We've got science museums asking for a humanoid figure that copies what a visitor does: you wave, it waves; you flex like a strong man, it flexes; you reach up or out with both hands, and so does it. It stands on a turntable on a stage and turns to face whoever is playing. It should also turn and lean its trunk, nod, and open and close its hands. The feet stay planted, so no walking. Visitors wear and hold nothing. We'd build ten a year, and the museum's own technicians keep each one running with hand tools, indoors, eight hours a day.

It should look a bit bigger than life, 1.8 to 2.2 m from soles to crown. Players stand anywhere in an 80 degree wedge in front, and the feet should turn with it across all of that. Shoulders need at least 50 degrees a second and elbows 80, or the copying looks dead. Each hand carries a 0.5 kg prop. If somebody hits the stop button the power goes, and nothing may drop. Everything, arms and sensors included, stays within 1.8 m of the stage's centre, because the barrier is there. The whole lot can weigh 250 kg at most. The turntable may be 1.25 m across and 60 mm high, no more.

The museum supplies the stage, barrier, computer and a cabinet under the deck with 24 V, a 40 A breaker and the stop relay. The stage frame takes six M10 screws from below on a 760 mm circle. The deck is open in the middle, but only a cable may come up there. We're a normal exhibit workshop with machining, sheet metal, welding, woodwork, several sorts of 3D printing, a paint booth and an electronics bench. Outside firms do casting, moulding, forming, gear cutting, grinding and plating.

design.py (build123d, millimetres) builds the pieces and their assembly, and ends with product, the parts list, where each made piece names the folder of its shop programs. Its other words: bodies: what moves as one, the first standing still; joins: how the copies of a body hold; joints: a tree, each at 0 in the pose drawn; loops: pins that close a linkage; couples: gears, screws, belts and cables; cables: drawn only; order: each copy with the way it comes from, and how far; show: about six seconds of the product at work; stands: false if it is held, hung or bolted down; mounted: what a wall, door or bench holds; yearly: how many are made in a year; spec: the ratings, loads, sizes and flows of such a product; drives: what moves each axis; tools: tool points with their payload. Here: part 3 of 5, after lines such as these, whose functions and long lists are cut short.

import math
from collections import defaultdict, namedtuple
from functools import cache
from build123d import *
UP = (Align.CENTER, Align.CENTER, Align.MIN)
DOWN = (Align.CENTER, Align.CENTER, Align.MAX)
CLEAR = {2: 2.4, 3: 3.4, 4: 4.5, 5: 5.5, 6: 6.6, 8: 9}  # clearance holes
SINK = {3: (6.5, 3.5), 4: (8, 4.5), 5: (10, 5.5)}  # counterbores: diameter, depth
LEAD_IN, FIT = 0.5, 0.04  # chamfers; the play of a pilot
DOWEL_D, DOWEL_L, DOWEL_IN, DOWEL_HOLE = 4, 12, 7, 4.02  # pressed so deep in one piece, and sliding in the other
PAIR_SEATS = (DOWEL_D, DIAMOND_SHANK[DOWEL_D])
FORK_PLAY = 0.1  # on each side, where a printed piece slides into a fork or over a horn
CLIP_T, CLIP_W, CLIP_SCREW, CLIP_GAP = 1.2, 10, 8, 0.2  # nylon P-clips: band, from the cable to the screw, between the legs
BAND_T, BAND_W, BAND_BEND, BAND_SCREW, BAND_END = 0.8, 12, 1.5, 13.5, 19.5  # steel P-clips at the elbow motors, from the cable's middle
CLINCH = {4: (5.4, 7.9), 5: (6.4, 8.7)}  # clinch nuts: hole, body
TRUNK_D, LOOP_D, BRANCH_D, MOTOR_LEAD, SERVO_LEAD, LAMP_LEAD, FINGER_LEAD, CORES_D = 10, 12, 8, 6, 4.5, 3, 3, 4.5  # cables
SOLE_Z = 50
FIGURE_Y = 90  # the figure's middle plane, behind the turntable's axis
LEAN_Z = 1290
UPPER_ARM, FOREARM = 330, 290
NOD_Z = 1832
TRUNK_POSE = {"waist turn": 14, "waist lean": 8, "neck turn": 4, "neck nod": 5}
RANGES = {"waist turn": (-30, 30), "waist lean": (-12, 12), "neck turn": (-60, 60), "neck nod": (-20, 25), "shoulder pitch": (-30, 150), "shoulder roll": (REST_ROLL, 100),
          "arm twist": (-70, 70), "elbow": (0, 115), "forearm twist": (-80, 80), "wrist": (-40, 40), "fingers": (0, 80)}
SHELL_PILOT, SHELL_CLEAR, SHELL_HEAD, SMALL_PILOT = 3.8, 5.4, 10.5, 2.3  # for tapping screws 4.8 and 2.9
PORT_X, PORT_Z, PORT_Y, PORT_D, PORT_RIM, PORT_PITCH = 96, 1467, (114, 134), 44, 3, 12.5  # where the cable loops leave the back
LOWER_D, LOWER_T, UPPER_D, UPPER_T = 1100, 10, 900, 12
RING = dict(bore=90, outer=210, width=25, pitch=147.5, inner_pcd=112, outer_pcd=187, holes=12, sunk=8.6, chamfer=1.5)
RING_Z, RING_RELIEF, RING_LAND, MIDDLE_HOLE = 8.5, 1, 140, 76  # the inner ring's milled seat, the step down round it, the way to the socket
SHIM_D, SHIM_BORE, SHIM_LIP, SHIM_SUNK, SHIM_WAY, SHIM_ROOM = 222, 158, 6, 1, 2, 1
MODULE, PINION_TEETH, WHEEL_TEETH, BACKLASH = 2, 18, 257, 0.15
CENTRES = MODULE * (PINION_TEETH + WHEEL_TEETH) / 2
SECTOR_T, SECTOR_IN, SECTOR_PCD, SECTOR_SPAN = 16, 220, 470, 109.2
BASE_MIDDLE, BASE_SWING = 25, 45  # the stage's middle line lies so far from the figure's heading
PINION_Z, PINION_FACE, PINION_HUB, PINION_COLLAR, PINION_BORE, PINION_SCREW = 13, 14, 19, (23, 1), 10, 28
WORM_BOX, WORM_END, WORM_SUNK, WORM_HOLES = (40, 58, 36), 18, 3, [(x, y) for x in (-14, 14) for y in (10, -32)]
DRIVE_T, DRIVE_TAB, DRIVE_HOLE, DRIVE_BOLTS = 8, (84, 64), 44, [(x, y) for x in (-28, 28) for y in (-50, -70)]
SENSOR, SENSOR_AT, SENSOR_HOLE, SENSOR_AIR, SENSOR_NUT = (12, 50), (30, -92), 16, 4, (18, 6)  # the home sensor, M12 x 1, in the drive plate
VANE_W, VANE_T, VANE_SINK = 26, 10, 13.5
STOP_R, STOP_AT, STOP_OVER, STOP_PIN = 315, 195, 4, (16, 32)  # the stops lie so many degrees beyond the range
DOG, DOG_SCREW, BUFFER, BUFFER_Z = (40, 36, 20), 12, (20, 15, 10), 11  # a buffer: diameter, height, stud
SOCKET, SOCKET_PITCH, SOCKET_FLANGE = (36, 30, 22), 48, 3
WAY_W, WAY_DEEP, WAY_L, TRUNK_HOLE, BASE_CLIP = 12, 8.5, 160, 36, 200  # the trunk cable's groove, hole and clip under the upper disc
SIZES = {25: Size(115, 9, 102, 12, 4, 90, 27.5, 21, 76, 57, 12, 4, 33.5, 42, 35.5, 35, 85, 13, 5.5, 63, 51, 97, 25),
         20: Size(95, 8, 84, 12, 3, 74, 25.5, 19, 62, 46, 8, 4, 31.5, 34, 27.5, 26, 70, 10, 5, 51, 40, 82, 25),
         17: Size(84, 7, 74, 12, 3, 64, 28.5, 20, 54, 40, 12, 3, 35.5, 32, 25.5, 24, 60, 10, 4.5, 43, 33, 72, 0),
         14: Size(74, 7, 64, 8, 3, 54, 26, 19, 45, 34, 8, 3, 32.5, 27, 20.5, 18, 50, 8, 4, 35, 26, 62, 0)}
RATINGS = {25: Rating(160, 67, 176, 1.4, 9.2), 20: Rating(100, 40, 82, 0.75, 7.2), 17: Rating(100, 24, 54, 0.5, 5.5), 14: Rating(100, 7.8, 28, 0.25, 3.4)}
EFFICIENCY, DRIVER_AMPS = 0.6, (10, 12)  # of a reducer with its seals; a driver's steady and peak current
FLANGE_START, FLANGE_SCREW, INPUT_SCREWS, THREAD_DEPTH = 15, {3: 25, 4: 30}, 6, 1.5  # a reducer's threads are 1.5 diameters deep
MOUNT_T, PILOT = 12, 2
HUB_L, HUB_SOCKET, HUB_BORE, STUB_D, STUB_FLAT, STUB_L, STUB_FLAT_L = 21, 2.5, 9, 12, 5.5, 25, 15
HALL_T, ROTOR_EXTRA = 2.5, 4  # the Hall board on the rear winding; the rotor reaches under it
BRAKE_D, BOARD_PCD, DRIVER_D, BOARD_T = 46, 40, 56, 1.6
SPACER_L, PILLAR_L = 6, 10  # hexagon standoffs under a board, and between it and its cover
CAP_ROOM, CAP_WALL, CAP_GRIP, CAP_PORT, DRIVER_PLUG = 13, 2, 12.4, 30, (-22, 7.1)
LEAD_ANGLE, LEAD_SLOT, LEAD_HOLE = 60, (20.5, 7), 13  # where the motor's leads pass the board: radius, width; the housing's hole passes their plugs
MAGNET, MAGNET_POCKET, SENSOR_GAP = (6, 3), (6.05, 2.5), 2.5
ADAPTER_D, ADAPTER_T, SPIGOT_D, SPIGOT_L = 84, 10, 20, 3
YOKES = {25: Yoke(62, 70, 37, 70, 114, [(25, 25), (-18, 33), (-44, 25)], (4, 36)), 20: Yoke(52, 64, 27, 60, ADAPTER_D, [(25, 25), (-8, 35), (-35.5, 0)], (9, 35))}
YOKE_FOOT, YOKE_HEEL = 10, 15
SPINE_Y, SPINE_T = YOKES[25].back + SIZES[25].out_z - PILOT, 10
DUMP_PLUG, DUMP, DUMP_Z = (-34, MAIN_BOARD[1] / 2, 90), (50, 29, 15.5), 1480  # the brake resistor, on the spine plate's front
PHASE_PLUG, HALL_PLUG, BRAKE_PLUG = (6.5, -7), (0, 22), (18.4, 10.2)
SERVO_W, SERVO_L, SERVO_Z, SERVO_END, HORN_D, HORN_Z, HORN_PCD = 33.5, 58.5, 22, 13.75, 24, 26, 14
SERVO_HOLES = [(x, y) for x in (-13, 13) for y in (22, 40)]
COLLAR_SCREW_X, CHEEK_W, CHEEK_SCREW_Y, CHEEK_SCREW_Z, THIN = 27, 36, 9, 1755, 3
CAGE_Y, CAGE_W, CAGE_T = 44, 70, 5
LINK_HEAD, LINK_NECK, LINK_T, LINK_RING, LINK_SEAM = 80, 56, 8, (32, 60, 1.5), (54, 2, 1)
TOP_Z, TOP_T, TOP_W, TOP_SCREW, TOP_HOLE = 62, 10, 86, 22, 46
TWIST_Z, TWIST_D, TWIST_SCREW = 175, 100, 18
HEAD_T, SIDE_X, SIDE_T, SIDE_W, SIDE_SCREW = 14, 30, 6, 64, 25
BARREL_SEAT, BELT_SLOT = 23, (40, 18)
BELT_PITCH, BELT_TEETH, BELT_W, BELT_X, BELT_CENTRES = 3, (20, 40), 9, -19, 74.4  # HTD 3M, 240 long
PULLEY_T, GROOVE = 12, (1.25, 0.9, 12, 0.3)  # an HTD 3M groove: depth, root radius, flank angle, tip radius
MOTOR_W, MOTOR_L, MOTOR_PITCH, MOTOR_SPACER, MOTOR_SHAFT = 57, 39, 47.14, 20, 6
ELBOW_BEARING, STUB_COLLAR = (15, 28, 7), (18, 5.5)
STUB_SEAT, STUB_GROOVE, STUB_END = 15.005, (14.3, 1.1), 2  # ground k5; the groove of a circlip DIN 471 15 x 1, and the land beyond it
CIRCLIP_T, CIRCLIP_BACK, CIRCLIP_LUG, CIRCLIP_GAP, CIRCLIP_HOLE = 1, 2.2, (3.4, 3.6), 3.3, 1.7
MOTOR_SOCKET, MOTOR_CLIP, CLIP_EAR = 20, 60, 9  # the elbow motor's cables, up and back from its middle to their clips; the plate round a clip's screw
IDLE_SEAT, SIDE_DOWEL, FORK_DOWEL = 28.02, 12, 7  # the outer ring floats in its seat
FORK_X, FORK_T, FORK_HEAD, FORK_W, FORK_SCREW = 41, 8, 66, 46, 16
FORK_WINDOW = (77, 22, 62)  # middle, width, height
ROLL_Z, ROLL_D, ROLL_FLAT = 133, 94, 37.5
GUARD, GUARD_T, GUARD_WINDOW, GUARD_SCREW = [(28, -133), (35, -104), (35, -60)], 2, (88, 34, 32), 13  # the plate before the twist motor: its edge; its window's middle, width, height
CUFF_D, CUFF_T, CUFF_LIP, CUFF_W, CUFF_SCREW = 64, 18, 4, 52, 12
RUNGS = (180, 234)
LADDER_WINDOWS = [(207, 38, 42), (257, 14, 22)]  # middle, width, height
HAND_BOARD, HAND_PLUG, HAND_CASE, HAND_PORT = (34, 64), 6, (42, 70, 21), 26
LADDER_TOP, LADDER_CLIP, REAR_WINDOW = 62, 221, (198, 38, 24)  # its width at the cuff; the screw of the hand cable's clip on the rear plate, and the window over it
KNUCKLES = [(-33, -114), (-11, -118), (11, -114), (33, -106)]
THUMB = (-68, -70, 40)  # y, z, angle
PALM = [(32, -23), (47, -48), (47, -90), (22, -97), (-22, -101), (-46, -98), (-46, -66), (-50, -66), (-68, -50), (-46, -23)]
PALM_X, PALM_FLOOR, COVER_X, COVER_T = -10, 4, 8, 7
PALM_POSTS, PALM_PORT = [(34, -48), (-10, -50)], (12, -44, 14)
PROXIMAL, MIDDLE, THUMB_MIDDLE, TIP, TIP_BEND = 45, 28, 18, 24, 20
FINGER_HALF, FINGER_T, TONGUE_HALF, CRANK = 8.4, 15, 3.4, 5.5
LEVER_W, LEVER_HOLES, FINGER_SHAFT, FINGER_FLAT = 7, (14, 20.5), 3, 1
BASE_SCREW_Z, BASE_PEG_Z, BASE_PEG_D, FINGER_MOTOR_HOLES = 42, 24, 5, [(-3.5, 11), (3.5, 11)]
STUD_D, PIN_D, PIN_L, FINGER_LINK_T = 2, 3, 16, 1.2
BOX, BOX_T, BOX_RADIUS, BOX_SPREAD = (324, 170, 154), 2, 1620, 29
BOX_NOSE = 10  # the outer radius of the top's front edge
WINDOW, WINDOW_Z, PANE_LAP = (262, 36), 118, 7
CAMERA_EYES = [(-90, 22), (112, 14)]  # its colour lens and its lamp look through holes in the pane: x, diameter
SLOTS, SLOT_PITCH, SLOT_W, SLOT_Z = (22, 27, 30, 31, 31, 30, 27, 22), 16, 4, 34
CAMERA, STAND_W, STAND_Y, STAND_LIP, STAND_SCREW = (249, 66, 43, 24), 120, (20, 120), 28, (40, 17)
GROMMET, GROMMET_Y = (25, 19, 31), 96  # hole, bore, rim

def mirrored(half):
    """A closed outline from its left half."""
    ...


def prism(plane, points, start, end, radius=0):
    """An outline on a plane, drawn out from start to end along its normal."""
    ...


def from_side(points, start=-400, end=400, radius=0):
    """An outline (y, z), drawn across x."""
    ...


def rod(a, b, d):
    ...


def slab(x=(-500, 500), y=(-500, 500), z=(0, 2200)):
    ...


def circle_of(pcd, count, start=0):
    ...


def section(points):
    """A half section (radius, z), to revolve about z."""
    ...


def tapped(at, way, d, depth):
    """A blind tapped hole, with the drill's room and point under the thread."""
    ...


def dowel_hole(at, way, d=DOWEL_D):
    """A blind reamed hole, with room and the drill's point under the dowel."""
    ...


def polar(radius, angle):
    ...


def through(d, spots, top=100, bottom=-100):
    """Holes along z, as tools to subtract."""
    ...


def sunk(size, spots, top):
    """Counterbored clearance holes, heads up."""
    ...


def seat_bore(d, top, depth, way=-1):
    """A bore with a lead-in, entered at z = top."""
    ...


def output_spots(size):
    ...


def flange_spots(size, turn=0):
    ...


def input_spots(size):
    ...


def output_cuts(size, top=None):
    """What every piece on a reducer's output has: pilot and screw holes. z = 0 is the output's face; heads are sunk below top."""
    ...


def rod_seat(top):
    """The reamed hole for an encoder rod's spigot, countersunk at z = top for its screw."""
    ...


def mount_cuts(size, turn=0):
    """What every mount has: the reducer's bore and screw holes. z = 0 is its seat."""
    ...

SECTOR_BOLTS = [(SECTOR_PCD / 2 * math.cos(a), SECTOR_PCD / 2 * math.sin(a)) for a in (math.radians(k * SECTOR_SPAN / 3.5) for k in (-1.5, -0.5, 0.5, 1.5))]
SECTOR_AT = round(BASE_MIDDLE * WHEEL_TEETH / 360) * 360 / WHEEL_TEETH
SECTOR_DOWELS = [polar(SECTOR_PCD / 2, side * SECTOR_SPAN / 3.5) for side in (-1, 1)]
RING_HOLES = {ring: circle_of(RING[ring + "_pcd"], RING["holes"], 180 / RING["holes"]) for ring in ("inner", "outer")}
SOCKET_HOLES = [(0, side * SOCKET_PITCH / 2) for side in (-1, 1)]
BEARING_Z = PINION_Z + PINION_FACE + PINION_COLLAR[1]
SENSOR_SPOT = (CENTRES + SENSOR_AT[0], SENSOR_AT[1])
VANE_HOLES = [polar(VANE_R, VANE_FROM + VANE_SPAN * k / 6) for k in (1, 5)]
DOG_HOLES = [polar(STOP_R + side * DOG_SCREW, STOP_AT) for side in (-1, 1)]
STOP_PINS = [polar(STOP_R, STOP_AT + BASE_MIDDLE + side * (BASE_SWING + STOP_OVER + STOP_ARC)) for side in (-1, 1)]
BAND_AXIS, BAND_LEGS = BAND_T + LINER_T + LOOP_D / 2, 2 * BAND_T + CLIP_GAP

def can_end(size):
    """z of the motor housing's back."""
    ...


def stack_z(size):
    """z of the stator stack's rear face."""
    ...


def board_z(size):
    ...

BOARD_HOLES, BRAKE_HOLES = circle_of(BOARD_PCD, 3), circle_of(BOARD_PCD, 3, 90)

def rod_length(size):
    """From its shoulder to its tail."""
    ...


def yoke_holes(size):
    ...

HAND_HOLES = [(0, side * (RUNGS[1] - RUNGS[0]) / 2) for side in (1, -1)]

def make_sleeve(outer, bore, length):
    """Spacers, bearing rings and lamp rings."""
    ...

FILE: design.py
def make_cable_bush():
    """Grips three cables side by side; its rim lies on z = 0, and its barb catches behind the shell's collar."""
    r, end = PORT_D / 2, PORT_Y[0] - PORT_Y[1]
    with BuildPart() as bush:
        revolve(section([(0, PORT_RIM), (r + PORT_RIM, PORT_RIM), (r + PORT_RIM, 0), (r, 0), (r, end), (r + 0.8, end), (r - 1, end - PORT_RIM), (0, end - PORT_RIM)]), Axis.Z)
        with BuildSketch():
            SlotCenterToCenter(2 * PORT_PITCH, LOOP_D, rotation=90)
        extrude(amount=PORT_D, both=True, mode=Mode.SUBTRACT)
    return bush.part


def make_bearing_ring(sizes, inner):
    bore, outer, width = sizes
    between = bore + 0.32 * (outer - bore)
    return make_sleeve(between, bore, width) if inner else make_sleeve(outer, between + 0.2, width)


# Arms

CAGE_HOLES = [(x, -(TOP_Z + TOP_T / 2)) for x in (-TOP_SCREW, TOP_SCREW)] + [(x, MOUNT_T / 2 - TWIST_Z) for x in (-TWIST_SCREW, TWIST_SCREW)]
CAGE_DOWELS = [(0, z) for _, z in CAGE_HOLES[::2]]
ELBOW_TOP = UPPER_ARM - TWIST_Z - SIZES[17].out_z + PILOT  # of the side plates, above the elbow
SIDE_HOLES = [(x, ELBOW_TOP - (HEAD_T + PILOT) / 2) for x in (-SIDE_SCREW, SIDE_SCREW)]
SIDE_DOWELS = [(x, SIDE_HOLES[0][1]) for x in (-SIDE_DOWEL, SIDE_DOWEL)]
BARREL_BACK = [(x, y) for x, y in circle_of(SIZES[17].pcd, 6) if y < 1]
BARREL_DOWELS = [polar(SIZES[17].pcd / 2, angle) for angle in (210, 330)]
MOTOR_HOLES = [(i * MOTOR_PITCH / 2, j * MOTOR_PITCH / 2) for i in (1, -1) for j in (1, -1)]
FORK_HOLES = [(x, MOUNT_T / 2 - ROLL_Z) for x in (-FORK_SCREW, FORK_SCREW)]
FORK_DOWELS = [(x, FORK_HOLES[0][1]) for x in (-FORK_DOWEL, FORK_DOWEL)]
GUARD_HOLES = [(x, FORK_HOLES[0][1]) for x in (-GUARD_SCREW, GUARD_SCREW)]
CUFF_Z = ROLL_Z + SIZES[14].out_z
LADDER_HOLES = [(x, -(CUFF_Z + (CUFF_LIP + CUFF_T) / 2)) for x in (-CUFF_SCREW, CUFF_SCREW)]


def make_shoulder_link():
    with BuildPart() as link:
        with BuildSketch(Plane.XY.offset(-PILOT)) as outline:
            Circle(LINK_HEAD / 2)
            Polygon(*mirrored([(LINK_NECK / 2, 0), (LINK_NECK / 2, 12 - TOP_Z), (CAGE_W / 2, -TOP_Z), (CAGE_W / 2, -TWIST_Z)])[::-1], align=None)
            fillet([v for v in outline.vertices() if 1 - TOP_Z < v.Y < -1], 10)
        extrude(amount=PILOT + LINK_T)
        add([*output_cuts(20, LINK_T), rod_seat(LINK_T), *sunk(5, CAGE_HOLES, LINK_T), *through(DOWEL_HOLE, CAGE_DOWELS)], mode=Mode.SUBTRACT)
        with BuildSketch(Plane.XY.offset(LINK_T)):  # the screws stand in a sunk ring round a boss
            Circle(LINK_RING[1] / 2)
            Circle(LINK_RING[0] / 2, mode=Mode.SUBTRACT)
        extrude(amount=-LINK_RING[2], mode=Mode.SUBTRACT)
        with Locations((0, -LINK_SEAM[0], LINK_T)):
            Box(CAGE_W, *LINK_SEAM[1:], align=DOWN, mode=Mode.SUBTRACT)
    return link.part


def make_cage_top():
    with BuildPart() as top:
        with BuildSketch() as outline:
            Rectangle(TOP_W, 2 * CAGE_Y)
            chamfer(outline.vertices(), 8)
        extrude(amount=TOP_T)
        Hole(TOP_HOLE / 2)
        add([tapped((x, side * CAGE_Y, TOP_T / 2), (0, -side, 0), 5, 12) for x in (-TOP_SCREW, TOP_SCREW) for side in (1, -1)], mode=Mode.SUBTRACT)
        add(dowel_hole((0, -CAGE_Y, TOP_T / 2), (0, 1, 0)), mode=Mode.SUBTRACT)
    return top.part


def make_cage_back():
    with BuildPart() as plate:
        with BuildSketch():
            with Locations((0, -(TOP_Z + TWIST_Z) / 2)):
                RectangleRounded(CAGE_W, TWIST_Z - TOP_Z + 2, 3)
            with Locations((0, -TOP_Z - 54)):
                RectangleRounded(46, 76, 10, mode=Mode.SUBTRACT)  # for the cable
        extrude(amount=CAGE_T)
        add(through(CLEAR[5], CAGE_HOLES), mode=Mode.SUBTRACT)
    return plate.part


def make_arm_mount(size):
    """Carries a twist module between two plates."""
    d, flat, x, thread = (TWIST_D, CAGE_Y, TWIST_SCREW, 10) if size == 17 else (ROLL_D, FORK_X, FORK_SCREW, 11)
    with BuildPart() as mount:
        with BuildSketch():
            Circle(d / 2)
            Rectangle(2 * (d if size == 17 else ROLL_FLAT), 2 * flat, mode=Mode.INTERSECT)
        extrude(amount=-MOUNT_T)
        add(mount_cuts(size, 30), mode=Mode.SUBTRACT)
        add([tapped((i * x, j * flat, -MOUNT_T / 2), (0, -j, 0), 5, thread) for i in (1, -1) for j in (1, -1)], mode=Mode.SUBTRACT)
        add([dowel_hole((u, flat, -MOUNT_T / 2), (0, -1, 0), seat) for u, seat in zip([0] if size == 17 else [-FORK_DOWEL, FORK_DOWEL], PAIR_SEATS)], mode=Mode.SUBTRACT)
        if size == 14:  # the left forearm's plate uses one pair of threads, and the right one's the other
            add([tapped((side * ROLL_FLAT, y, -MOUNT_T / 2), (-side, 0, 0), 3, 9) for side in (1, -1) for y, _ in GUARD_HOLES], mode=Mode.SUBTRACT)
    return mount.part


def make_elbow_head():
    with BuildPart() as head:
        with BuildSketch(Plane.XY.offset(-PILOT)):
            RectangleRounded(2 * SIDE_X, SIDE_W, 2)
        extrude(amount=PILOT + HEAD_T)
        add([*output_cuts(17, HEAD_T), rod_seat(HEAD_T), *[dowel_hole((SIDE_X, -y, (HEAD_T - PILOT) / 2), (-1, 0, 0), seat) for (y, _), seat in zip(SIDE_DOWELS, PAIR_SEATS)]], mode=Mode.SUBTRACT)
        add([tapped((i * SIDE_X, j * SIDE_SCREW, (HEAD_T - PILOT) / 2), (-i, 0, 0), 4, 11.5) for i in (1, -1) for j in (1, -1)], mode=Mode.SUBTRACT)
    return head.part


def make_side_plate(outer):
    with BuildPart() as plate:
        with BuildSketch() as outline:
            Circle(SIZES[17].flange / 2 + 1)
            with Locations((0, ELBOW_TOP / 2)):
                Rectangle(SIDE_W, ELBOW_TOP)
            fillet([v for v in outline.vertices() if 1 < v.Y < ELBOW_TOP - 1], 12)
            if outer:
                with Locations((0, BELT_CENTRES)):  # an ear at the back, for the clips of the motor's cables
                    Rectangle(MOTOR_CLIP + CLIP_EAR, 2 * MOTOR_SOCKET + CLIP_EAR, align=(Align.MIN, Align.CENTER))
                fillet([v for v in outline.vertices() if v.X > 1 and abs(v.Y - BELT_CENTRES) < MOTOR_SOCKET + CLIP_EAR], 4)
                Circle(SIZES[17].body / 2 + 0.3, mode=Mode.SUBTRACT)
                with Locations((0, BELT_CENTRES + 4)):
                    RectangleRounded(42, 50, 6, mode=Mode.SUBTRACT)
            else:
                Circle(ELBOW_BEARING[0] / 2, mode=Mode.SUBTRACT)
                with Locations(*[(x, BELT_CENTRES + y) for x, y in MOTOR_HOLES]):
                    SlotCenterToCenter(3, CLEAR[4], rotation=90, mode=Mode.SUBTRACT)  # to tension the belt
        extrude(amount=SIDE_T)
        add(through(CLEAR[4], SIDE_HOLES) + (through(CLEAR[3], flange_spots(17)) if outer else through(CLEAR[4], BARREL_BACK)), mode=Mode.SUBTRACT)
        add(through(DOWEL_HOLE, SIDE_DOWELS if outer else BARREL_DOWELS), mode=Mode.SUBTRACT)
        if outer:
            add(through(CLINCH[5][0], [(MOTOR_CLIP, BELT_CENTRES + side * (MOTOR_SOCKET - BAND_SCREW)) for side in (1, -1)]), mode=Mode.SUBTRACT)
    return plate.part

def make_elbow_barrel():
    s, length = SIZES[17], BARREL_SEAT + SIDE_X
    with BuildPart() as barrel:
        Cylinder(s.flange / 2 + 1, length, align=DOWN)
        add(seat_bore(s.body + FIT, 0, length), mode=Mode.SUBTRACT)
        add(slab((-BELT_SLOT[0] / 2, BELT_SLOT[0] / 2), (0, 60), (-length, BELT_SLOT[1] - length)), mode=Mode.SUBTRACT)
        add([tapped((x, y, 0), (0, 0, -1), 3, 8.2) for x, y in flange_spots(17)] + [tapped((x, y, -length), (0, 0, 1), 4, 11.5) for x, y in BARREL_BACK], mode=Mode.SUBTRACT)
        add([dowel_hole((-x, y, -length), (0, 0, 1), seat) for (x, y), seat in zip(BARREL_DOWELS, PAIR_SEATS)], mode=Mode.SUBTRACT)  # they hold the stub on the reducer's axis
    return barrel.part


def stub_profile(stock=0):
    """From each end to the collar, which lies on z = 0; stock: what is left on the bearing's seat to grind."""
    r, seat, (collar, thick) = (ELBOW_BEARING[0] - FIT) / 2, STUB_SEAT / 2 + stock, STUB_COLLAR
    end = thick + ELBOW_BEARING[2] + STUB_GROOVE[1] + STUB_END
    return [(seat - LEAD_IN, end), (seat, end - LEAD_IN), (seat, thick), (collar / 2, thick)], [(r - LEAD_IN, -SIDE_T), (r, LEAD_IN - SIDE_T), (r, 0), (collar / 2, 0)]


def make_elbow_stub():
    """The idle bearing's inner ring is pressed on to the collar, and a circlip keeps it there."""
    (outer, inner), (floor, width), z = stub_profile(), STUB_GROOVE, STUB_COLLAR[1] + ELBOW_BEARING[2]
    with BuildPart() as stub:
        revolve(section([(0, outer[0][1]), *outer, *inner[::-1], (0, -SIDE_T)]), Axis.Z)
        revolve(section([(floor / 2, z), (floor, z), (floor, z + width), (floor / 2, z + width)]), Axis.Z, mode=Mode.SUBTRACT)
    return stub.part


def make_circlip():
    r, (wide, lug) = STUB_GROOVE[0] / 2, CIRCLIP_LUG
    aside, hanging = (CIRCLIP_GAP + wide) / 2, (Align.CENTER, Align.MAX)
    with BuildPart() as ring:
        with BuildSketch() as outline:
            with Locations((0, 0.2 * CIRCLIP_BACK)):
                Circle(r + 0.8 * CIRCLIP_BACK)
            with Locations((-aside, -0.6 * r), (aside, -0.6 * r)):
                Rectangle(wide, r + lug, align=hanging)
            Circle(r + lug, mode=Mode.INTERSECT)
            Circle(r, mode=Mode.SUBTRACT)
            Rectangle(CIRCLIP_GAP, r + 2 * lug, align=hanging, mode=Mode.SUBTRACT)
            fillet(outline.vertices(), 0.15 * CIRCLIP_BACK)
            down = math.sqrt((r + lug - CIRCLIP_HOLE) ** 2 - aside**2)
            with Locations((-aside, -down), (aside, -down)):
                Circle(CIRCLIP_HOLE / 2, mode=Mode.SUBTRACT)
        extrude(amount=CIRCLIP_T)
    return ring.part


def pulley_radius(teeth):
    return teeth * BELT_PITCH / (2 * math.pi) - 0.38


def pulley_outline(teeth):
    """HTD grooves: a round root, flanks that flare, and rounded tips."""
    r, (depth, root, flank, tip) = pulley_radius(teeth), GROOVE
    middle, (cos, sin) = r - depth + root, polar(1, flank)
    with BuildSketch() as groove:
        with Locations((middle, 0)):
            Circle(root)
        low, high = (middle - root * sin, root * cos), (middle - root * sin + depth * cos, root * cos + depth * sin)
        Polygon((low[0], -low[1]), (high[0], -high[1]), high, low, align=None)
    with BuildSketch() as outline:
        Circle(r)
        with PolarLocations(0, teeth):
            add(groove.sketch, mode=Mode.SUBTRACT)
        fillet([v for v in outline.vertices() if math.hypot(v.X, v.Y) > r - 0.01], tip)
    return outline.sketch


def make_elbow_pulley():
    """z = 0 lies on the reducer's input end."""
    with BuildPart() as pulley:
        extrude(Pos(0, 0, -PULLEY_T) * pulley_outline(BELT_TEETH[1]), PULLEY_T + HUB_SOCKET, dir=(0, 0, 1))
        add([seat_bore(SIZES[17].in_d + FIT, HUB_SOCKET, HUB_SOCKET), *through(HUB_BORE, [(0, 0)]), *through(CLEAR[3], input_spots(17), 0)], mode=Mode.SUBTRACT)
    return pulley.part


def make_motor_pulley():
    r = pulley_radius(BELT_TEETH[0])
    with BuildPart() as pulley:
        extrude(pulley_outline(BELT_TEETH[0]), (BELT_W + 1) / 2, both=True)
        with Locations((0, 0, BELT_W / 2 + 1), (0, 0, -BELT_W / 2 - 1)):
            Cylinder(r + 2.5, 1)
        with BuildSketch():
            Circle((MOTOR_SHAFT + FIT) / 2)
            with Locations(((MOTOR_SHAFT + FIT) / 2 + 0.5, 0)):
                Rectangle(2, MOTOR_SHAFT, mode=Mode.SUBTRACT)
        extrude(amount=BELT_W, both=True, mode=Mode.SUBTRACT)
    return pulley.part


def make_belt():
    """Its back alone, without the teeth."""
    with BuildPart() as belt:
        for grow, mode in ((1.2, Mode.ADD), (0.02, Mode.SUBTRACT)):
            small, large = (pulley_radius(teeth) + grow for teeth in BELT_TEETH)
            sin = (large - small) / BELT_CENTRES
            cos = math.sqrt(1 - sin**2)
            with BuildSketch():
                Circle(large)
                with Locations((0, BELT_CENTRES)):
                    Circle(small)
                Polygon(*mirrored([(large * cos, large * sin), (small * cos, BELT_CENTRES + small * sin)]), align=None)
            extrude(amount=BELT_W / 2, both=True, mode=mode)
    return belt.part


def make_elbow_motor():
    with BuildPart() as motor:
        Box(MOTOR_W, MOTOR_W, MOTOR_L, align=UP)
        fillet(motor.edges().filter_by(Axis.Z), 5)
        add([rod((0, 0, 0), (0, 0, 20), MOTOR_SHAFT + 0.4), *[rod((x, y, 0), (x, y, 8), 4) for x, y in MOTOR_HOLES]], mode=Mode.SUBTRACT)
    return motor.part


def make_elbow_motor_shaft():
    with BuildPart() as shaft:
        add(rod((0, 0, -16), (0, 0, 19.8), MOTOR_SHAFT))
        add(slab((MOTOR_SHAFT / 2 - 0.5, 9), z=(-20, -3)), mode=Mode.SUBTRACT)
    return shaft.part


def make_fork_plate(driven):
    """z = 0 lies on the reducer's output, or as far from the middle on the other side."""
    with BuildPart() as plate:
        with BuildSketch(Plane.XY.offset(-PILOT)) as outline:
            Circle(FORK_HEAD / 2)
            with Locations((0, -ROLL_Z / 2)):
                Rectangle(FORK_W, ROLL_Z)
            fillet([v for v in outline.vertices() if 1 - ROLL_Z < v.Y < -1], 12)
            with Locations((0, -FORK_WINDOW[0])):
                RectangleRounded(*FORK_WINDOW[1:], 10, mode=Mode.SUBTRACT)
        extrude(amount=FORK_T)
        if driven:
            add(output_cuts(17) + through(DOWEL_HOLE, FORK_DOWELS), mode=Mode.SUBTRACT)
        else:
            add(seat_bore(IDLE_SEAT, -PILOT, FORK_T, 1), mode=Mode.SUBTRACT)
        add(sunk(5, FORK_HOLES, FORK_T - PILOT), mode=Mode.SUBTRACT)
    return plate.part


def make_forearm_plate():
    """Closes the fork's front, over the twist motor."""
    with BuildPart() as plate:
        with BuildSketch() as outline:
            Polygon(*mirrored(GUARD), align=None)
            fillet(outline.vertices(), 5)
            with Locations((0, -GUARD_WINDOW[0])):
                RectangleRounded(*GUARD_WINDOW[1:], 6, mode=Mode.SUBTRACT)
        extrude(amount=GUARD_T)
        add(through(CLEAR[3], GUARD_HOLES), mode=Mode.SUBTRACT)
    return plate.part


def make_cuff():
    with BuildPart() as cuff:
        with Locations((0, 0, -PILOT)):
            Cylinder(CUFF_D / 2, PILOT + CUFF_LIP, align=UP)
        with BuildSketch(Plane.XY.offset(CUFF_LIP)):
            Rectangle(CUFF_W, 2 * SERVO_Z)
            Circle(CUFF_D / 2, mode=Mode.INTERSECT)
        extrude(amount=CUFF_T - CUFF_LIP)
        add([*output_cuts(14, CUFF_T), rod_seat(CUFF_T)], mode=Mode.SUBTRACT)
        add([tapped((x, side * SERVO_Z, -z - CUFF_Z), (0, -side, 0), 4, 8.5) for x, z in LADDER_HOLES for side in (1, -1)], mode=Mode.SUBTRACT)
    return cuff.part


def make_ladder_plate(rear):
    """The rear one carries the clip of the hand's cable."""
    top, low = -CUFF_Z - CUFF_LIP - 0.5, SERVO_HOLES[0][1] - 5 - FOREARM
    with BuildPart() as plate:
        with BuildSketch() as outline:
            Polygon(*mirrored([(CUFF_W / 2 - 6, low), (CUFF_W / 2, -RUNGS[1]), (LADDER_TOP / 2, top)]), align=None)
            fillet(outline.vertices(), 2)
            for middle, width, height in (REAR_WINDOW if rear else LADDER_WINDOWS[0], LADDER_WINDOWS[1]):
                with Locations((0, -middle)):
                    RectangleRounded(width, height, 3, mode=Mode.SUBTRACT)
        extrude(amount=THIN)
        add(through(CLEAR[4], LADDER_HOLES) + through(CLEAR[3], [(x, y - FOREARM) for x, y in SERVO_HOLES]) + through(3, [(0, -z) for z in RUNGS]), mode=Mode.SUBTRACT)
        if rear:
            add(through(CLINCH[5][0], [(0, -LADDER_CLIP)]), mode=Mode.SUBTRACT)
    return plate.part


def make_hand_case():
    """z = 0 is the hand board's top."""
    width, length, height = HAND_CASE
    with BuildPart() as case:
        with BuildSketch(Plane.XY.offset(-SPACER_L)):
            RectangleRounded(width, length, 4)
        extrude(amount=height + SPACER_L)
        with BuildSketch(Plane.XY.offset(-SPACER_L)):
            RectangleRounded(width - 2 * CAP_WALL, length - 2 * CAP_WALL, 2)
        extrude(amount=height + SPACER_L - CAP_WALL, mode=Mode.SUBTRACT)
        add(through(9, HAND_HOLES, height, PILLAR_L))
        add(through(CLEAR[3], HAND_HOLES) + through(6.2, HAND_HOLES, height, CAP_GRIP), mode=Mode.SUBTRACT)
        add(slab(y=(-HAND_PORT / 2, HAND_PORT / 2), z=(-SPACER_L, CAP_ROOM)), mode=Mode.SUBTRACT)  # cables in and out
    return case.part


# Hands


def finger_places(side=1):
    """Four knuckles and the thumb's."""
    return [Pos(0, side * y, z) for y, z in KNUCKLES] + [Pos(0, side * THUMB[0], THUMB[1]) * Rot(-side * THUMB[2], 0, 0)]


def across(points, start, end, radius=0):
    """An outline (x, z), drawn from y = start to y = end."""
    return prism(Plane.XZ, points, -end, -start, radius)


def pin_at(x, z, start, end, d):
    return rod((x, start, z), (x, end, z), d)


def make_palm(side):
    floor = PALM_X - PALM_FLOOR
    with BuildPart() as palm:
        add(from_side(PALM, floor, PALM_X))
        add(from_side([(32, -23), (47, -48), (47, -90), (44.5, -90.7), (44.5, -49), (30, -30), (-37, -30), (-46, -23)], PALM_X, COVER_X))
        for y in (-HORN_Z - 6, HORN_Z):
            add([pin_at(0, 0, y, y + 6, 28), across([(floor, 0), (floor, -29), (COVER_X, -29), (COVER_X, -22), (-floor, -8), (-floor, 0)], y, y + 6)])
        add(pin_at(0, 0, -HORN_Z, HORN_Z, 28) & slab((floor, COVER_X), z=(-20, -6)))  # saddles that the horn stops in
        add([pin_at(0, 0, -HORN_Z - FORK_PLAY, HORN_Z + FORK_PLAY, HORN_D + 2 * FORK_PLAY), slab(y=(-SERVO_Z - 1, SERVO_Z + 1), z=(-20, 0))], mode=Mode.SUBTRACT)
        add(from_side(mirrored([(HORN_Z + FORK_PLAY, -6), (HORN_Z + FORK_PLAY, 9), (HORN_Z + 1.5, 15)])), mode=Mode.SUBTRACT)  # lead-in
        add([pin_at(x, z, -40, 40, CLEAR[3]) for x, z in circle_of(HORN_PCD, 4, 45)], mode=Mode.SUBTRACT)
        add([rod((PALM_X, y, z), (COVER_X, y, z), 8) for y, z in PALM_POSTS])
        add([rod((-3, y, z), (COVER_X, y, z), SMALL_PILOT) for y, z in PALM_POSTS], mode=Mode.SUBTRACT)
        add([place * rod((floor, 0, z), (PALM_X, 0, z), d) for place in finger_places() for z, d in ((BASE_SCREW_Z, 3.3), (BASE_PEG_Z, BASE_PEG_D + 0.3))], mode=Mode.SUBTRACT)
        if side < 0:
            mirror(about=Plane.XZ, mode=Mode.REPLACE)
    return palm.part


def make_hand_cover(side):
    outline = [(31, -24), (47, -48), (47, -98), (22, -106), (-22, -110), (-46, -106), (-46, -72), (-70, -52), (-46, -24)]
    with BuildPart() as cover:
        add(from_side(outline, COVER_X, COVER_X + COVER_T, 7))
        fillet(cover.faces().sort_by(Axis.X)[-1].edges(), 5)
        for y, z in PALM_POSTS:
            add([rod((0, y, z), (20, y, z), CLEAR[3]), rod((COVER_X + 4, y, z), (20, y, z), 6.2)], mode=Mode.SUBTRACT)
        with Locations(Plane((COVER_X, *PALM_PORT[:2]), z_dir=(-1, 0, 0))):  # the fingers' cables fan out from here
            CounterSinkHole(PALM_PORT[2] / 2, PALM_PORT[2] / 2 + 5, COVER_T + 1, 90)
        if side < 0:
            mirror(about=Plane.XZ, mode=Mode.REPLACE)
    return cover.part


def make_finger_base():
    with BuildPart() as base:
        add([pin_at(-CRANK, CRANK, -8.5, -5, 5), across([(-CRANK, 4.5), (7, 4.5), (7, 47), (PALM_X, 47), (PALM_X, 8)], -8.5, -5)])
        add([slab((PALM_X, -6.3), (-8.5, 8.5), (8, 47)), slab((PALM_X, 3), (-8.5, 8.5), (37, 47))])
        add(rod((PALM_X - 3, 0, BASE_PEG_Z), (PALM_X, 0, BASE_PEG_Z), BASE_PEG_D))
        add([rod((PALM_X, 0, BASE_SCREW_Z), (3, 0, BASE_SCREW_Z), SMALL_PILOT), pin_at(-CRANK, CRANK, -9, -5, STUD_D - 0.05)], mode=Mode.SUBTRACT)
        add([pin_at(x, z, -9, -5, CLEAR[2]) for x, z in FINGER_MOTOR_HOLES], mode=Mode.SUBTRACT)
    return base.part


def make_finger_motor():
    with BuildPart() as motor:
        add(slab((-6, 6), (-5, 5), (-6, 14)))
        add(rod((0, 0, 14), (0, 0, 36), 12) & slab(y=(-4.9, 4.9), z=(0, 40)))
        add([pin_at(0, 0, -5, 5, FINGER_SHAFT + 0.3), *[pin_at(x, z, -5, -1.5, 2) for x, z in FINGER_MOTOR_HOLES]], mode=Mode.SUBTRACT)
    return motor.part


def make_finger_shaft():
    with BuildPart() as shaft:
        add(pin_at(0, 0, -FINGER_HALF, FINGER_HALF, FINGER_SHAFT))
        add([slab((FINGER_FLAT, 3), ends, (-3, 3)) for ends in ((5.2, 12), (-12, -5.2))], mode=Mode.SUBTRACT)
    return shaft.part


def make_knuckle_lever(threaded):
    """One on each end of a finger motor's shaft; the finger's root is screwed between them."""
    with BuildPart() as lever:
        with BuildSketch():
            with Locations((0, -LEVER_HOLES[1] / 2)):
                SlotCenterToCenter(LEVER_HOLES[1], LEVER_W, rotation=90)
        extrude(amount=THIN)
        add(through(FINGER_SHAFT + 2 * FIT, [(0, 0)])[0] - slab((FINGER_FLAT + FIT, 3), z=(-200, 200)), mode=Mode.SUBTRACT)
        add(through(2 if threaded else CLEAR[2], [(0, -y) for y in LEVER_HOLES]), mode=Mode.SUBTRACT)
    return lever.part


def make_proximal():
    r, pocket, floor = FINGER_T / 2, LEVER_W / 2 + 0.2, FINGER_HALF - THIN
    with BuildPart() as bone:
        add(slab((-r, r), (-FINGER_HALF, FINGER_HALF), (9.5 - PROXIMAL, -10.5)))
        fillet(bone.edges().filter_by(Axis.Z), 3)
        add([pin_at(0, -PROXIMAL, -TONGUE_HALF, TONGUE_HALF, FINGER_T), slab((-r, r), (-TONGUE_HALF, TONGUE_HALF), (-PROXIMAL, 12 - PROXIMAL))])
        add([slab((-pocket, pocket), ends, (-LEVER_HOLES[1] - pocket, 0)) for ends in ((floor, 12), (-12, -floor))], mode=Mode.SUBTRACT)
        add([pin_at(0, -PROXIMAL, -9, 9, PIN_D + 0.3), *[pin_at(0, -z, -9, 9, CLEAR[2]) for z in LEVER_HOLES]], mode=Mode.SUBTRACT)
    return bone.part


def make_distal(middle):
    """The outer two segments of a finger, in one; the thumb's middle segment is short."""
    low, high, r, gap = -FINGER_HALF, FINGER_HALF, FINGER_T / 2, TONGUE_HALF + 0.4
    with BuildPart() as tip:
        Box(FINGER_T - 2, high - low - 2, TIP, align=DOWN)
        fillet(tip.edges().sort_by(Axis.Z)[:-4], 5.5)
    with BuildPart() as bone:
        add(slab((-r + 0.5, r - 0.5), (low, high), (-middle, -8.3)))
        fillet(bone.edges().filter_by(Axis.Z), 3)
        for start, end in ((low, -gap), (gap, high)):
            add([pin_at(0, 0, start, end, 16.4), slab((-4, 4), (start, end), (-10, 0))])
        add(pin_at(CRANK, CRANK, low, -gap, 5.5))
        add([pin_at(0, -middle, low + 0.5, high - 0.5, FINGER_T - 0.4), Pos(0, 0, -middle) * Rot(0, TIP_BEND, 0) * tip.part])
        add([pin_at(0, 0, -9, 12, PIN_D - 0.05), pin_at(CRANK, CRANK, -9, -2, STUD_D - 0.05)], mode=Mode.SUBTRACT)
    return bone.part


LINK_L = math.hypot(2 * CRANK, PROXIMAL)


def make_finger_link():
    with BuildPart() as link:
        with BuildSketch():
            with Locations((LINK_L / 2, 0)):
                SlotCenterToCenter(LINK_L, 5.5)
        extrude(amount=FINGER_LINK_T)
        add(through(STUD_D + 0.2, [(0, 0), (LINK_L, 0)]), mode=Mode.SUBTRACT)
    return link.part


def make_stud():
    with BuildPart() as stud:
        revolve(section([(0, 0.9), (1.2, 0.9), (1.9, 0.3), (1.9, 0), (STUD_D / 2, 0), (STUD_D / 2, -4.7), (0.7, -5), (0, -5)]), Axis.Z)
    return stud.part


# Camera boxes


def folded(path, width, radius=1.5 * BOX_T):
    """A strip of sheet along a path (y, z) of square bends, which is its middle."""
    with BuildPart() as strip:
        with BuildSketch(Plane.YZ):
            with BuildLine():
                FilletPolyline(*path, radius=radius)
            trace(line_width=BOX_T)
        extrude(amount=width / 2, both=True)
    return strip.part


def cover_openings():
    """The window and the slots of the front wall, from its lower edge."""
    with BuildSketch() as openings:
        with Locations((0, WINDOW_Z)):
            RectangleRounded(*WINDOW, 2)
        for k, length in enumerate(SLOTS):
            with Locations((SLOT_PITCH * (k - (len(SLOTS) - 1) / 2), SLOT_Z)):
                SlotOverall(length, SLOT_W, rotation=90)
    return openings.sketch


def make_camera_cover():
    """Front, top and back in one strip."""
    (width, depth, height), t = BOX, BOX_T
    openings = Plane.XZ * cover_openings()
    with BuildPart() as cover:
        add(folded([(t / 2, 0), (t / 2, height - t / 2), (depth - t / 2, height - t / 2), (depth - t / 2, 0)], width, [BOX_NOSE - t / 2, 1.5 * t]))
        extrude(openings, t, dir=(0, 1, 0), mode=Mode.SUBTRACT)
        add([pin_at(side * STAND_SCREW[0], STAND_SCREW[1], depth - t, depth, CLEAR[4]) for side in (1, -1)], mode=Mode.SUBTRACT)
    return cover.part


def make_camera_side():
    """Fills an end of the cover; x runs back and y up."""
    (_, depth, height), t = BOX, BOX_T
    with BuildPart() as side:
        with BuildSketch() as outline:
            with Locations((t, 0)):
                Rectangle(depth - 2 * t, height - t, align=Align.MIN)
            for end, radius in ((0, BOX_NOSE - t), (-1, t)):
                fillet(outline.vertices().group_by(Axis.X)[end].sort_by(Axis.Y)[-1], radius)
        extrude(amount=t)
    return side.part


SHELF_Z = WINDOW_Z - CAMERA[2] / 2 - CAMERA[3]
CAMERA_Y = 8 + CAMERA[1] / 2
STAND_HOLES = [(x, (STAND_Y[1] + BOX[1]) / 2) for x in (-STAND_SCREW[0], STAND_SCREW[0])]


def make_camera_stand():
    t, back = BOX_T, BOX[1] - 1.5 * BOX_T
    with BuildPart() as stand:
        add(folded([(back, STAND_LIP), (back, t / 2), (STAND_Y[1], t / 2), (STAND_Y[1], SHELF_Z - t / 2), (STAND_Y[0], SHELF_Z - t / 2)], STAND_W))
        add(through(CLEAR[6], [(0, CAMERA_Y)], 200) + through(CLEAR[5], STAND_HOLES) + through(GROMMET[0], [(0, GROMMET_Y)], 200), mode=Mode.SUBTRACT)
        add([pin_at(side * STAND_SCREW[0], STAND_SCREW[1], back - t, back + t, CLINCH[4][0]) for side in (1, -1)], mode=Mode.SUBTRACT)
    return stand.part


def make_grommet():
    """z = 0 lies on the sheet."""
    hole, bore, rim = (d / 2 for d in GROMMET)
    with BuildPart() as grommet:
        revolve(section([(bore, 2), (rim, 2), (rim, 0), (hole, 0), (hole, -BOX_T), (rim, -BOX_T), (rim, -BOX_T - 2), (bore, -BOX_T - 2)]), Axis.Z)
    return grommet.part


def make_clinch_nut(size):
    r, (hole, body) = size / 2, CLINCH[size]
    with BuildPart() as nut:
        revolve(section([(r, 2), (body / 2, 2), (body / 2, 0), (hole / 2, 0), (hole / 2, -0.9), (r, -0.9)]), Axis.Z)
    return nut.part


def make_window_pane():
    with BuildPart() as pane:
        with BuildSketch():
            RectangleRounded(WINDOW[0] + 2 * PANE_LAP, WINDOW[1] + 2 * PANE_LAP, 3)
            for x, d in CAMERA_EYES:
                with Locations((x, 0)):
                    Circle(d / 2, mode=Mode.SUBTRACT)
        extrude(amount=THIN)
    return pane.part


def make_depth_camera():
    width, depth, height, foot = CAMERA
    with BuildPart() as camera:
        Box(110, depth - 10, foot, align=UP)
        with Locations((0, 0, foot)):
            Box(width, depth, height, align=UP)
        add([pin_at(x, foot + height / 2, -depth / 2 - 1, 0, d - 4) for x, d in CAMERA_EYES])
        add(rod((0, 0, 0), (0, 0, 9), 6.35), mode=Mode.SUBTRACT)  # tripod thread 1/4-20
    return camera.part


def make_screw(name):
    """A standard screw by its name; the face that bears lies on z = 0."""
    kind, size = name.split()
    d, length = (float(v) for v in size.lstrip("M").split("x"))
    head, high = {"ISO4762": ({2: 3.8, 3: 5.5, 4: 7, 5: 8.5, 6: 10, 8: 13}.get(d), d), "ISO7380": (1.9 * d, 0.55 * d), "TAPPING": (1.9 * d, 0.83 * d),
                  "UNC": (9.5, d), "ISO10642": (2.24 * d, 0), "ISO4026": (d, 0)}[kind]
    r, R = d / 2, head / 2
    top = {"ISO7380": [(R, 0), (R, 0.15 * high), (0.8 * R, 0.65 * high), (0.42 * R, high)], "TAPPING": [(R, 0), (R, 0.58 * high), (0.67 * R, high)],
           "ISO10642": [(R, 0)], "ISO4026": []}.get(kind, [(R, 0), (R, 0.9 * high), (R - 0.1 * d, high)])
    point = (0.1 * d, 0.8 * d) if kind == "TAPPING" else (r - 0.1 * d, 0.1 * d)
    with BuildPart() as screw:
        revolve(section([(0, -length), (point[0], -length), (r, point[1] - length), (r, r - R if kind == "ISO10642" else 0), *top, (0, high)]), Axis.Z)
        with BuildSketch(Plane.XY.offset(high)):
            RegularPolygon((0.4 if kind == "ISO4762" else 0.27) * d, 6, major_radius=False)
        extrude(amount=-0.45 * d, mode=Mode.SUBTRACT)
    return screw.part


# Putting it together
# Every screw in metal gets medium thread locker. Stators, rotors, magnets, levers and stubs are bonded with retaining compound.

X, Y, Z = Vector(1, 0, 0), Vector(0, 1, 0), Vector(0, 0, 1)
SIDES = {1: "left", -1: "right"}
places, bodies = defaultdict(list), defaultdict(list, deck=[])
joins, joints, couples, loops, drives, tools, cables, screw_kinds = [], [], [], [], [], [], [], {}


def on(frame, at, z=Z, x=X):
    return frame * Plane(at, x_dir=x, z_dir=z).location


def spot(frame, at=(0, 0, 0)):
    return [round(v, 4) for v in (frame * Pos(at)).position]


def way(frame, along=Z):
    return [round(v, 7) for v in (frame * Pos(along)).position - frame.position]


def put(piece, place, body):
    """Places one copy, and gives its name."""
    places[piece].append(place)
    bodies[body].append(f"{piece}-{len(places[piece])}")
    return bodies[body][-1]


def fit(names, frame, along=Z, travel=60):
    """One step of the assembly."""
    return {"put": [names] if isinstance(names, str) else names, "from": way(frame, along), "travel": travel}


def add_piece(piece, frame, body, along=Z, travel=60):
    return fit(put(piece, frame, body), frame, along, travel)


def group(name, steps, frame, along=Z, travel=200):
    return [{"group": name, "steps": steps}, fit("@" + name, frame, along, travel)]


def sideways(name, steps, frame, along, travel):
    """A group that is lifted beside its place, and pushed on to its dowels."""
    return [{"group": name, "steps": steps}, {"put": ["@" + name], "path": [way(frame, along * DOWEL_IN), way(frame, -Z * travel)]}]


def screws(size, frame, spots, z, body, kind="ISO4762"):
    """Screws with their heads up along the frame's z."""
    piece = {"ISO4762": "Cap screw", "ISO7380": "Button screw", "ISO10642": "Countersunk screw", "ISO4026": "Set screw", "TAPPING": "Tapping screw", "UNC": "Tripod screw"}[kind] + " " + size
    screw_kinds[piece] = f"{kind} {size}"
    return fit([put(piece, frame * Pos(x, y, z), body) for x, y in spots], frame, Z, float(size.split("x")[1]) + 2)


def pin_place(at, first, z):
    """A pin's place, with its x along the line from the first pin."""
    return Pos(*at, z) * Rot(0, 0, math.degrees(math.atan2(at[1] - first[1], at[0] - first[0])))


def dowels(frame, spots, body, holder, pilot=None):
    """Pins pressed into a copy's face, which lies on the frame's z = 0. A round dowel or a pilot places the piece, and a diamond pin clocks it."""
    first = pilot or spots[0]
    names = [put(f"{'Dowel' if at == first else 'Diamond pin'} {DOWEL_D}x{DOWEL_L}", frame * pin_place(at, first, -DOWEL_IN), body) for at in spots]
    joins.extend([name, holder, "press"] for name in names)
    return fit(names, frame, Z, DOWEL_L)


def last(piece):
    """The name of the copy that was placed last."""
    return f"{piece}-{len(places[piece])}"


def standoffs(piece, frame, spots, z, body):
    return fit([put(piece, frame * Pos(x, y, z), body) for x, y in spots], frame, Z, 8)


def covered_board(board, cover, frame, spots, body, standoff="Standoff M3x6", lift=20):
    """A board is clamped between two rows of standoffs, and stays so when its cover comes off."""
    return [standoffs(standoff, frame, spots, -SPACER_L, body), add_piece(board, frame, body, Z, 8), standoffs("Standoff M3x10", frame, spots, BOARD_T, body),
            add_piece(cover, frame * Pos(0, 0, BOARD_T), body, Z, lift), screws("M3x6", frame, spots, BOARD_T + CAP_GRIP, body)]


def clip(d, frame, body):
    return [add_piece(f"Cable clip {d}", frame, body, Z, 20), screws("M4x8", frame, [(d / 2 + CLIP_SCREW, 0)], 2 * CLIP_T + CLIP_GAP, body, "ISO7380")]


def with_clinch_nuts(piece, place, thick, clips, body, along, travel):
    """A plate, with a nut pressed into its far side for each loop clip."""
    plate, backs = put(piece, place, body), [on(frame, (BAND_SCREW, 0, -thick), -Z) for frame in clips]
    nuts = [put("Clinch nut M5", back, body) for back in backs]
    joins.extend([nut, plate, "press"] for nut in nuts)
    return group(plate, [fit(plate, place), fit(nuts, backs[0], Z, 10)], place, along, travel)


def loop_clip(frame, body, aside):
    """Its screw is brought in from the side."""
    names = [put("Loop clip", frame, body), put("Loop clip liner", frame, body)]
    return [fit(names, frame, Z, 20), {"put": screws("M5x10", frame, [(BAND_SCREW, 0)], BAND_LEGS, body, "ISO7380")["put"], "path": [way(frame, Z * 14), aside]}]


def hinge(name, parent, child, frame, along=Z, span=None, now=0):
    joints.append({"name": name, "type": "hinge", "on": parent, "moves": child, "at": spot(frame), "axis": way(frame, along), **({"range": [v - now for v in span]} if span else {})})


def run(body, frame, *points):
    """Points of a cable on one body: each a place and a direction in the frame."""
    return [[body, spot(frame, at), way(frame, Vector(along).normalized())] for at, along in points]


def cable(d, *runs):
    cables.append({"d": d, "finish": "black rubber", "through": [point for points in runs for point in points]})


def wire_module(size, board, body):
    """The leads of a module's windings, Hall sensors and brake, through the slot in its board to their plugs."""
    out, winding = X.rotate(Axis.Z, LEAD_ANGLE), Z * (board_z(size) - stack_z(size) + SIZES[size].winding + HALL_T)
    phases, sensors = (out * (SIZES[size].motor / 2 - 5) + Z.cross(out) * aside for aside in (-1.1, 1.6))
    cable(3, run(body, board, (phases + winding, Z), (phases, Z), ((PHASE_PLUG[0] + 1, 7, BOARD_T + 9), (-0.1, -1, -0.25)), ((*PHASE_PLUG, BOARD_T + 3), (0, -1, -0.3))))
    over, plug = sensors + Z * (BOARD_T + 4), Vector(*HALL_PLUG, BOARD_T + 4)
    cable(1.5, run(body, board, (sensors + winding, Z), (over, Z), ((over + plug) / 2 + Z * 5.5, plug - over), (plug, -Z)))
    if SIZES[size].brake:
        rim = out * BRAKE_D / 2
        cable(1.6, run(body, board, (rim - Z * (SPACER_L + 12), out + Z), (rim + out * 2 + Z * (BOARD_T + 3), Z), ((*BRAKE_PLUG, BOARD_T + 4), -Z)))


def reducer(size, seat, output, parent, child, axis):
    """The three parts of a reducer; its input is a body of its own."""
    rotor = axis + " rotor"
    names = [put(f"Reducer {size} housing", seat, parent), put(f"Reducer {size} output", output * Pos(0, 0, -SIZES[size].out_z), child), put(f"Reducer {size} input", seat, rotor)]
    hinge(rotor, parent, rotor, seat)
    couples.append({"follows": rotor, "drive": axis, "ratio": -RATINGS[size].ratio * round(Vector(way(seat)).dot(Vector(next(j for j in joints if j["name"] == axis)["axis"]))), "between": [names[2], names[1]], "unit": True})
    return names


def joint_module(size, seat, output, parent, child, axis, speed, link):
    """Builds a module on its mount; link: the steps that put a piece on its output. Gives the steps, and the frame of its cable port."""
    s, rotor, back = SIZES[size], axis + " rotor", on(seat, (0, 0, 0), -Z)
    gears = reducer(size, seat, output, parent, child, axis)
    hub, magnets = put(f"Rotor hub {size}", seat * Pos(0, 0, -s.in_z), rotor), put(f"Rotor {size}", seat * Pos(0, 0, stack_z(size) - ROTOR_EXTRA), rotor)
    housing, stator = put(f"Motor housing {size}", seat, parent), put(f"Stator {size}", seat * Pos(0, 0, stack_z(size)), parent)
    joins.extend([[magnets, hub, "glue"], [stator, housing, "glue"]])
    steps = group(axis + " gear", [fit(gears, seat), fit(hub, back), fit(magnets, back), screws("M3x25", back, input_spots(size), s.in_z + HUB_L, rotor)], seat, Z, 100)
    steps += group(axis + " motor", [fit(housing, seat), fit(stator, seat)], back, Z, 70)
    steps.append(screws(f"M{s.flange_m}x{FLANGE_SCREW[s.flange_m]}", seat, flange_spots(size), s.flange_t, parent))
    if s.brake:
        place = seat * Pos(0, 0, can_end(size))
        steps.append(fit([put("Brake body", place, parent), put("Brake disc", place, rotor)], back, Z, 20))
        steps.append(screws("M3x30", back, [(x, -y) for x, y in BRAKE_HOLES], s.brake - can_end(size), parent, "ISO7380"))
    board = back * Pos(0, 0, -board_z(size))
    bush = put("Rod bush", board * Pos(0, 0, -SPACER_L), parent)
    joins.append([bush, last("Brake body") if s.brake else housing, "press"])
    steps += [*link, fit(bush, back, Z, 12), *covered_board("Driver board", f"Motor cap {size}", board, BOARD_HOLES, parent, lift=14 + s.brake)]
    wire_module(size, board, parent)
    r = RATINGS[size]
    per_amp = r.torque / r.amps * r.ratio * EFFICIENCY
    rated, peak = min(r.rated, round(per_amp * min(r.amps, DRIVER_AMPS[0]))), min(r.peak, round(per_amp * DRIVER_AMPS[1]))
    drives.append({"joint": axis, "by": [stator, magnets], "rated": rated, "peak": peak, "speed": speed, "brake": bool(s.brake)})
    return steps, board * Pos(0, 0, BOARD_T + CAP_ROOM / 2)


def output_screws(size, output, seat, body, kind="ISO4762"):
    """The longest that stay clear of the thread's end."""
    m = SIZES[size].out_m
    return screws(f"M{m}x{2 * int((seat + THREAD_DEPTH * m - 0.5) / 2)}", output, output_spots(size), seat, body, kind)


def on_output(piece, size, output, body, top, place=None, boss=0):
    """Screws a piece to a module's output; the encoder's rod then goes in from behind. A piece with a place of its own has no sunk heads."""
    name, bar = put(piece, place or output, body), put(f"Encoder rod {size}", output, body)
    magnet = put("Encoder magnet", output * Pos(0, 0, MAGNET_POCKET[1] - MAGNET[1] - rod_length(size)), body)
    joins.append([magnet, bar, "glue"])
    return [fit(name, output, Z, 20), output_screws(size, output, top if place else top - SINK[SIZES[size].out_m][1], body),
            *group(bar, [fit(bar, output), fit(magnet, output, -Z, 10)], output, -Z, rod_length(size) + 10),
            screws(f"M4x{4 * math.ceil((top + boss + 1) / 4)}", output, [(0, 0)], top + boss, body, "ISO10642")]


def output_flange(piece, size, output, body):
    steps = on_output(piece, 20, output, body, ADAPTER_T, boss=SPIGOT_L)
    pin = dowels(output * Pos(0, 0, ADAPTER_T), [YOKES[size].pin], body, last(piece), pilot=(0, 0))
    return [*group(last(piece), [steps[0], pin], output, Z, 20), *steps[1:]]


def on_yoke(piece, size, yoke, body):
    return [add_piece(piece, yoke, body, X, 20), screws("M5x20", on(yoke, (YOKE_FOOT - YOKES[size].reach, 0, -YOKES[size].back), X, -Z), yoke_holes(size), 0, body)]


def servo(frame, output, parent, child, axis, speed):
    names = [put("Bus servo case", frame, parent), put("Bus servo horn", output, child)]
    drives.append({"joint": axis, "by": names, "rated": 2, "peak": 8, "speed": speed})
    return names


FIGURE = Pos(0, FIGURE_Y, 0)
WAIST = FIGURE * Rot(0, 0, TRUNK_POSE["waist turn"])
CHEST = WAIST * Pos(0, 0, LEAN_Z) * Rot(0, TRUNK_POSE["waist lean"], 0) * Pos(0, 0, -LEAN_Z)
NECK = CHEST * Rot(0, 0, TRUNK_POSE["neck turn"])
SKULL = NECK * Pos(0, 0, NOD_Z) * Rot(TRUNK_POSE["neck nod"], 0, 0) * Pos(0, 0, -NOD_Z)
SPINE_BACK = on(CHEST, (0, SPINE_Y, 0), Y, -X)
RESISTOR = on(CHEST, (0, SPINE_Y, DUMP_Z), -Y)
HORN_SPOTS = circle_of(HORN_PCD, 4, 45)
ports = {}


def trunk_hinge(name, parent, child, frame, along):
    hinge(name, parent, child, frame, along, RANGES[name], TRUNK_POSE[name])

def build_turntable():
    deck, disc, motor = Location(), Pos(0, 0, SOLE_Z - UPPER_T), Pos(CENTRES, 0, SOLE_Z + DRIVE_T)
    under, ring, spun = on(deck, (0, 0, 0), -Z), Pos(0, 0, RING_Z), Rot(0, 0, 180 / PINION_TEETH)
    hinge("base turn", "deck", "legs", deck, Z, (BASE_MIDDLE - BASE_SWING, BASE_MIDDLE + BASE_SWING))
    hinge("base pinion", "legs", "base pinion", motor)
    unit = [put("Base motor", motor, "legs"), put("Base motor shaft", motor * spun, "base pinion")]
    pinion, sector = Pos(CENTRES, 0, PINION_Z) * spun, Pos(0, 0, LOWER_T) * Rot(0, 0, SECTOR_AT)
    couples.append({"follows": "base pinion", "drive": "base turn", "ratio": WHEEL_TEETH / PINION_TEETH, "between": ["Pinion-1", "Toothed sector-1"]})
    drives.append({"joint": "base turn", "by": unit, "rated": 27, "peak": 80, "speed": 20})

    # lower disc, with pilot ring, sector, vane and stop pins
    pins = [put(piece, sector * pin_place(at, SECTOR_DOWELS[0], 1 - LOWER_T), "deck") for piece, at in zip(("Sector dowel", "Sector diamond pin"), SECTOR_DOWELS)]
    pins, pilot = pins + [put("Stop pin", Pos(x, y), "deck") for x, y in STOP_PINS], put("Pilot ring", ring, "deck")
    joins.extend([name, "Lower disc-1", "press"] for name in [pilot, *pins])
    lower = [add_piece("Lower disc", deck, "deck"), fit(pilot, deck), fit(pins, deck), add_piece("Toothed sector", sector, "deck"), screws("M8x25", sector, SECTOR_BOLTS, SECTOR_T, "deck"),
             add_piece("Home vane", Pos(0, 0, LOWER_T), "deck"), screws("M6x16", deck, VANE_HOLES, LOWER_T + VANE_T, "deck", "ISO10642")]

    # upper disc, with socket, stop dog and slewing ring
    socket, dog = on(disc, (0, 0, SHIM_SUNK), -Z, Y), disc * Rot(0, 0, STOP_AT) * Pos(STOP_R, 0)
    stop = [add_piece("Stop dog", dog, "legs"), *[add_piece("Buffer", on(dog, (0, s * DOG[1] / 2, -BUFFER_Z), s * Y), "legs", Z, 12) for s in SIDES]]
    steps = [add_piece("Upper disc", disc, "legs"), add_piece("Base socket", socket, "legs"), screws("M4x8", socket, [(y, x) for x, y in SOCKET_HOLES], SOCKET_FLANGE, "legs"),
             *clip(TRUNK_D, on(disc, (-BASE_CLIP, 0, 0), -Z, -Y), "legs"), *group("stop", stop, under, Z, 40), screws("M8x25", disc, DOG_HOLES, UPPER_T, "legs"),
             add_piece("Outer shim", ring * Pos(0, 0, RING["width"]), "legs", -Z), fit([put("Slewing ring outer", ring, "legs"), put("Slewing ring inner", ring, "deck")], under),
             screws("M8x30", under, RING_HOLES["outer"], -RING_Z - RING["sunk"], "legs"), *group("lower disc", lower, under, Z, 60), screws("M8x25", under, RING_HOLES["inner"], 0, "deck", "ISO10642")]

    # drive; the pinion's bore centres the motor before its screws are tightened
    race, sensor = Pos(CENTRES, 0, BEARING_Z), Pos(*SENSOR_SPOT)
    rings = [put("Pinion bearing outer", race, "legs"), put("Pinion bearing inner", race, "base pinion")]
    joins.extend([[rings[0], "Drive plate-1", "press"], [rings[1], "Pinion-1", "press"]])
    drive = [add_piece("Drive plate", motor * Pos(0, 0, -DRIVE_T), "legs"), fit(rings, under, Z, 20), add_piece("Pinion", pinion, "base pinion", -Z), fit(unit, motor),
             screws("M4x40", motor, WORM_HOLES, WORM_BOX[2] - WORM_SUNK, "legs"), screws("M5x8", on(pinion, (0, 0, PINION_SCREW), X, Y), [(0, 0)], PINION_BORE / 2 + 7, "base pinion", "ISO4026"),
             add_piece("Home sensor", sensor * Pos(0, 0, LOWER_T + VANE_T + SENSOR_AIR), "legs"), add_piece("Sensor nut", sensor * Pos(0, 0, SOLE_Z + DRIVE_T), "legs", Z, 20)]
    return [*group("turntable", steps, deck), *group("base drive", drive, deck, Z, 60), screws("M6x16", motor, DRIVE_BOLTS, 0, "legs")]
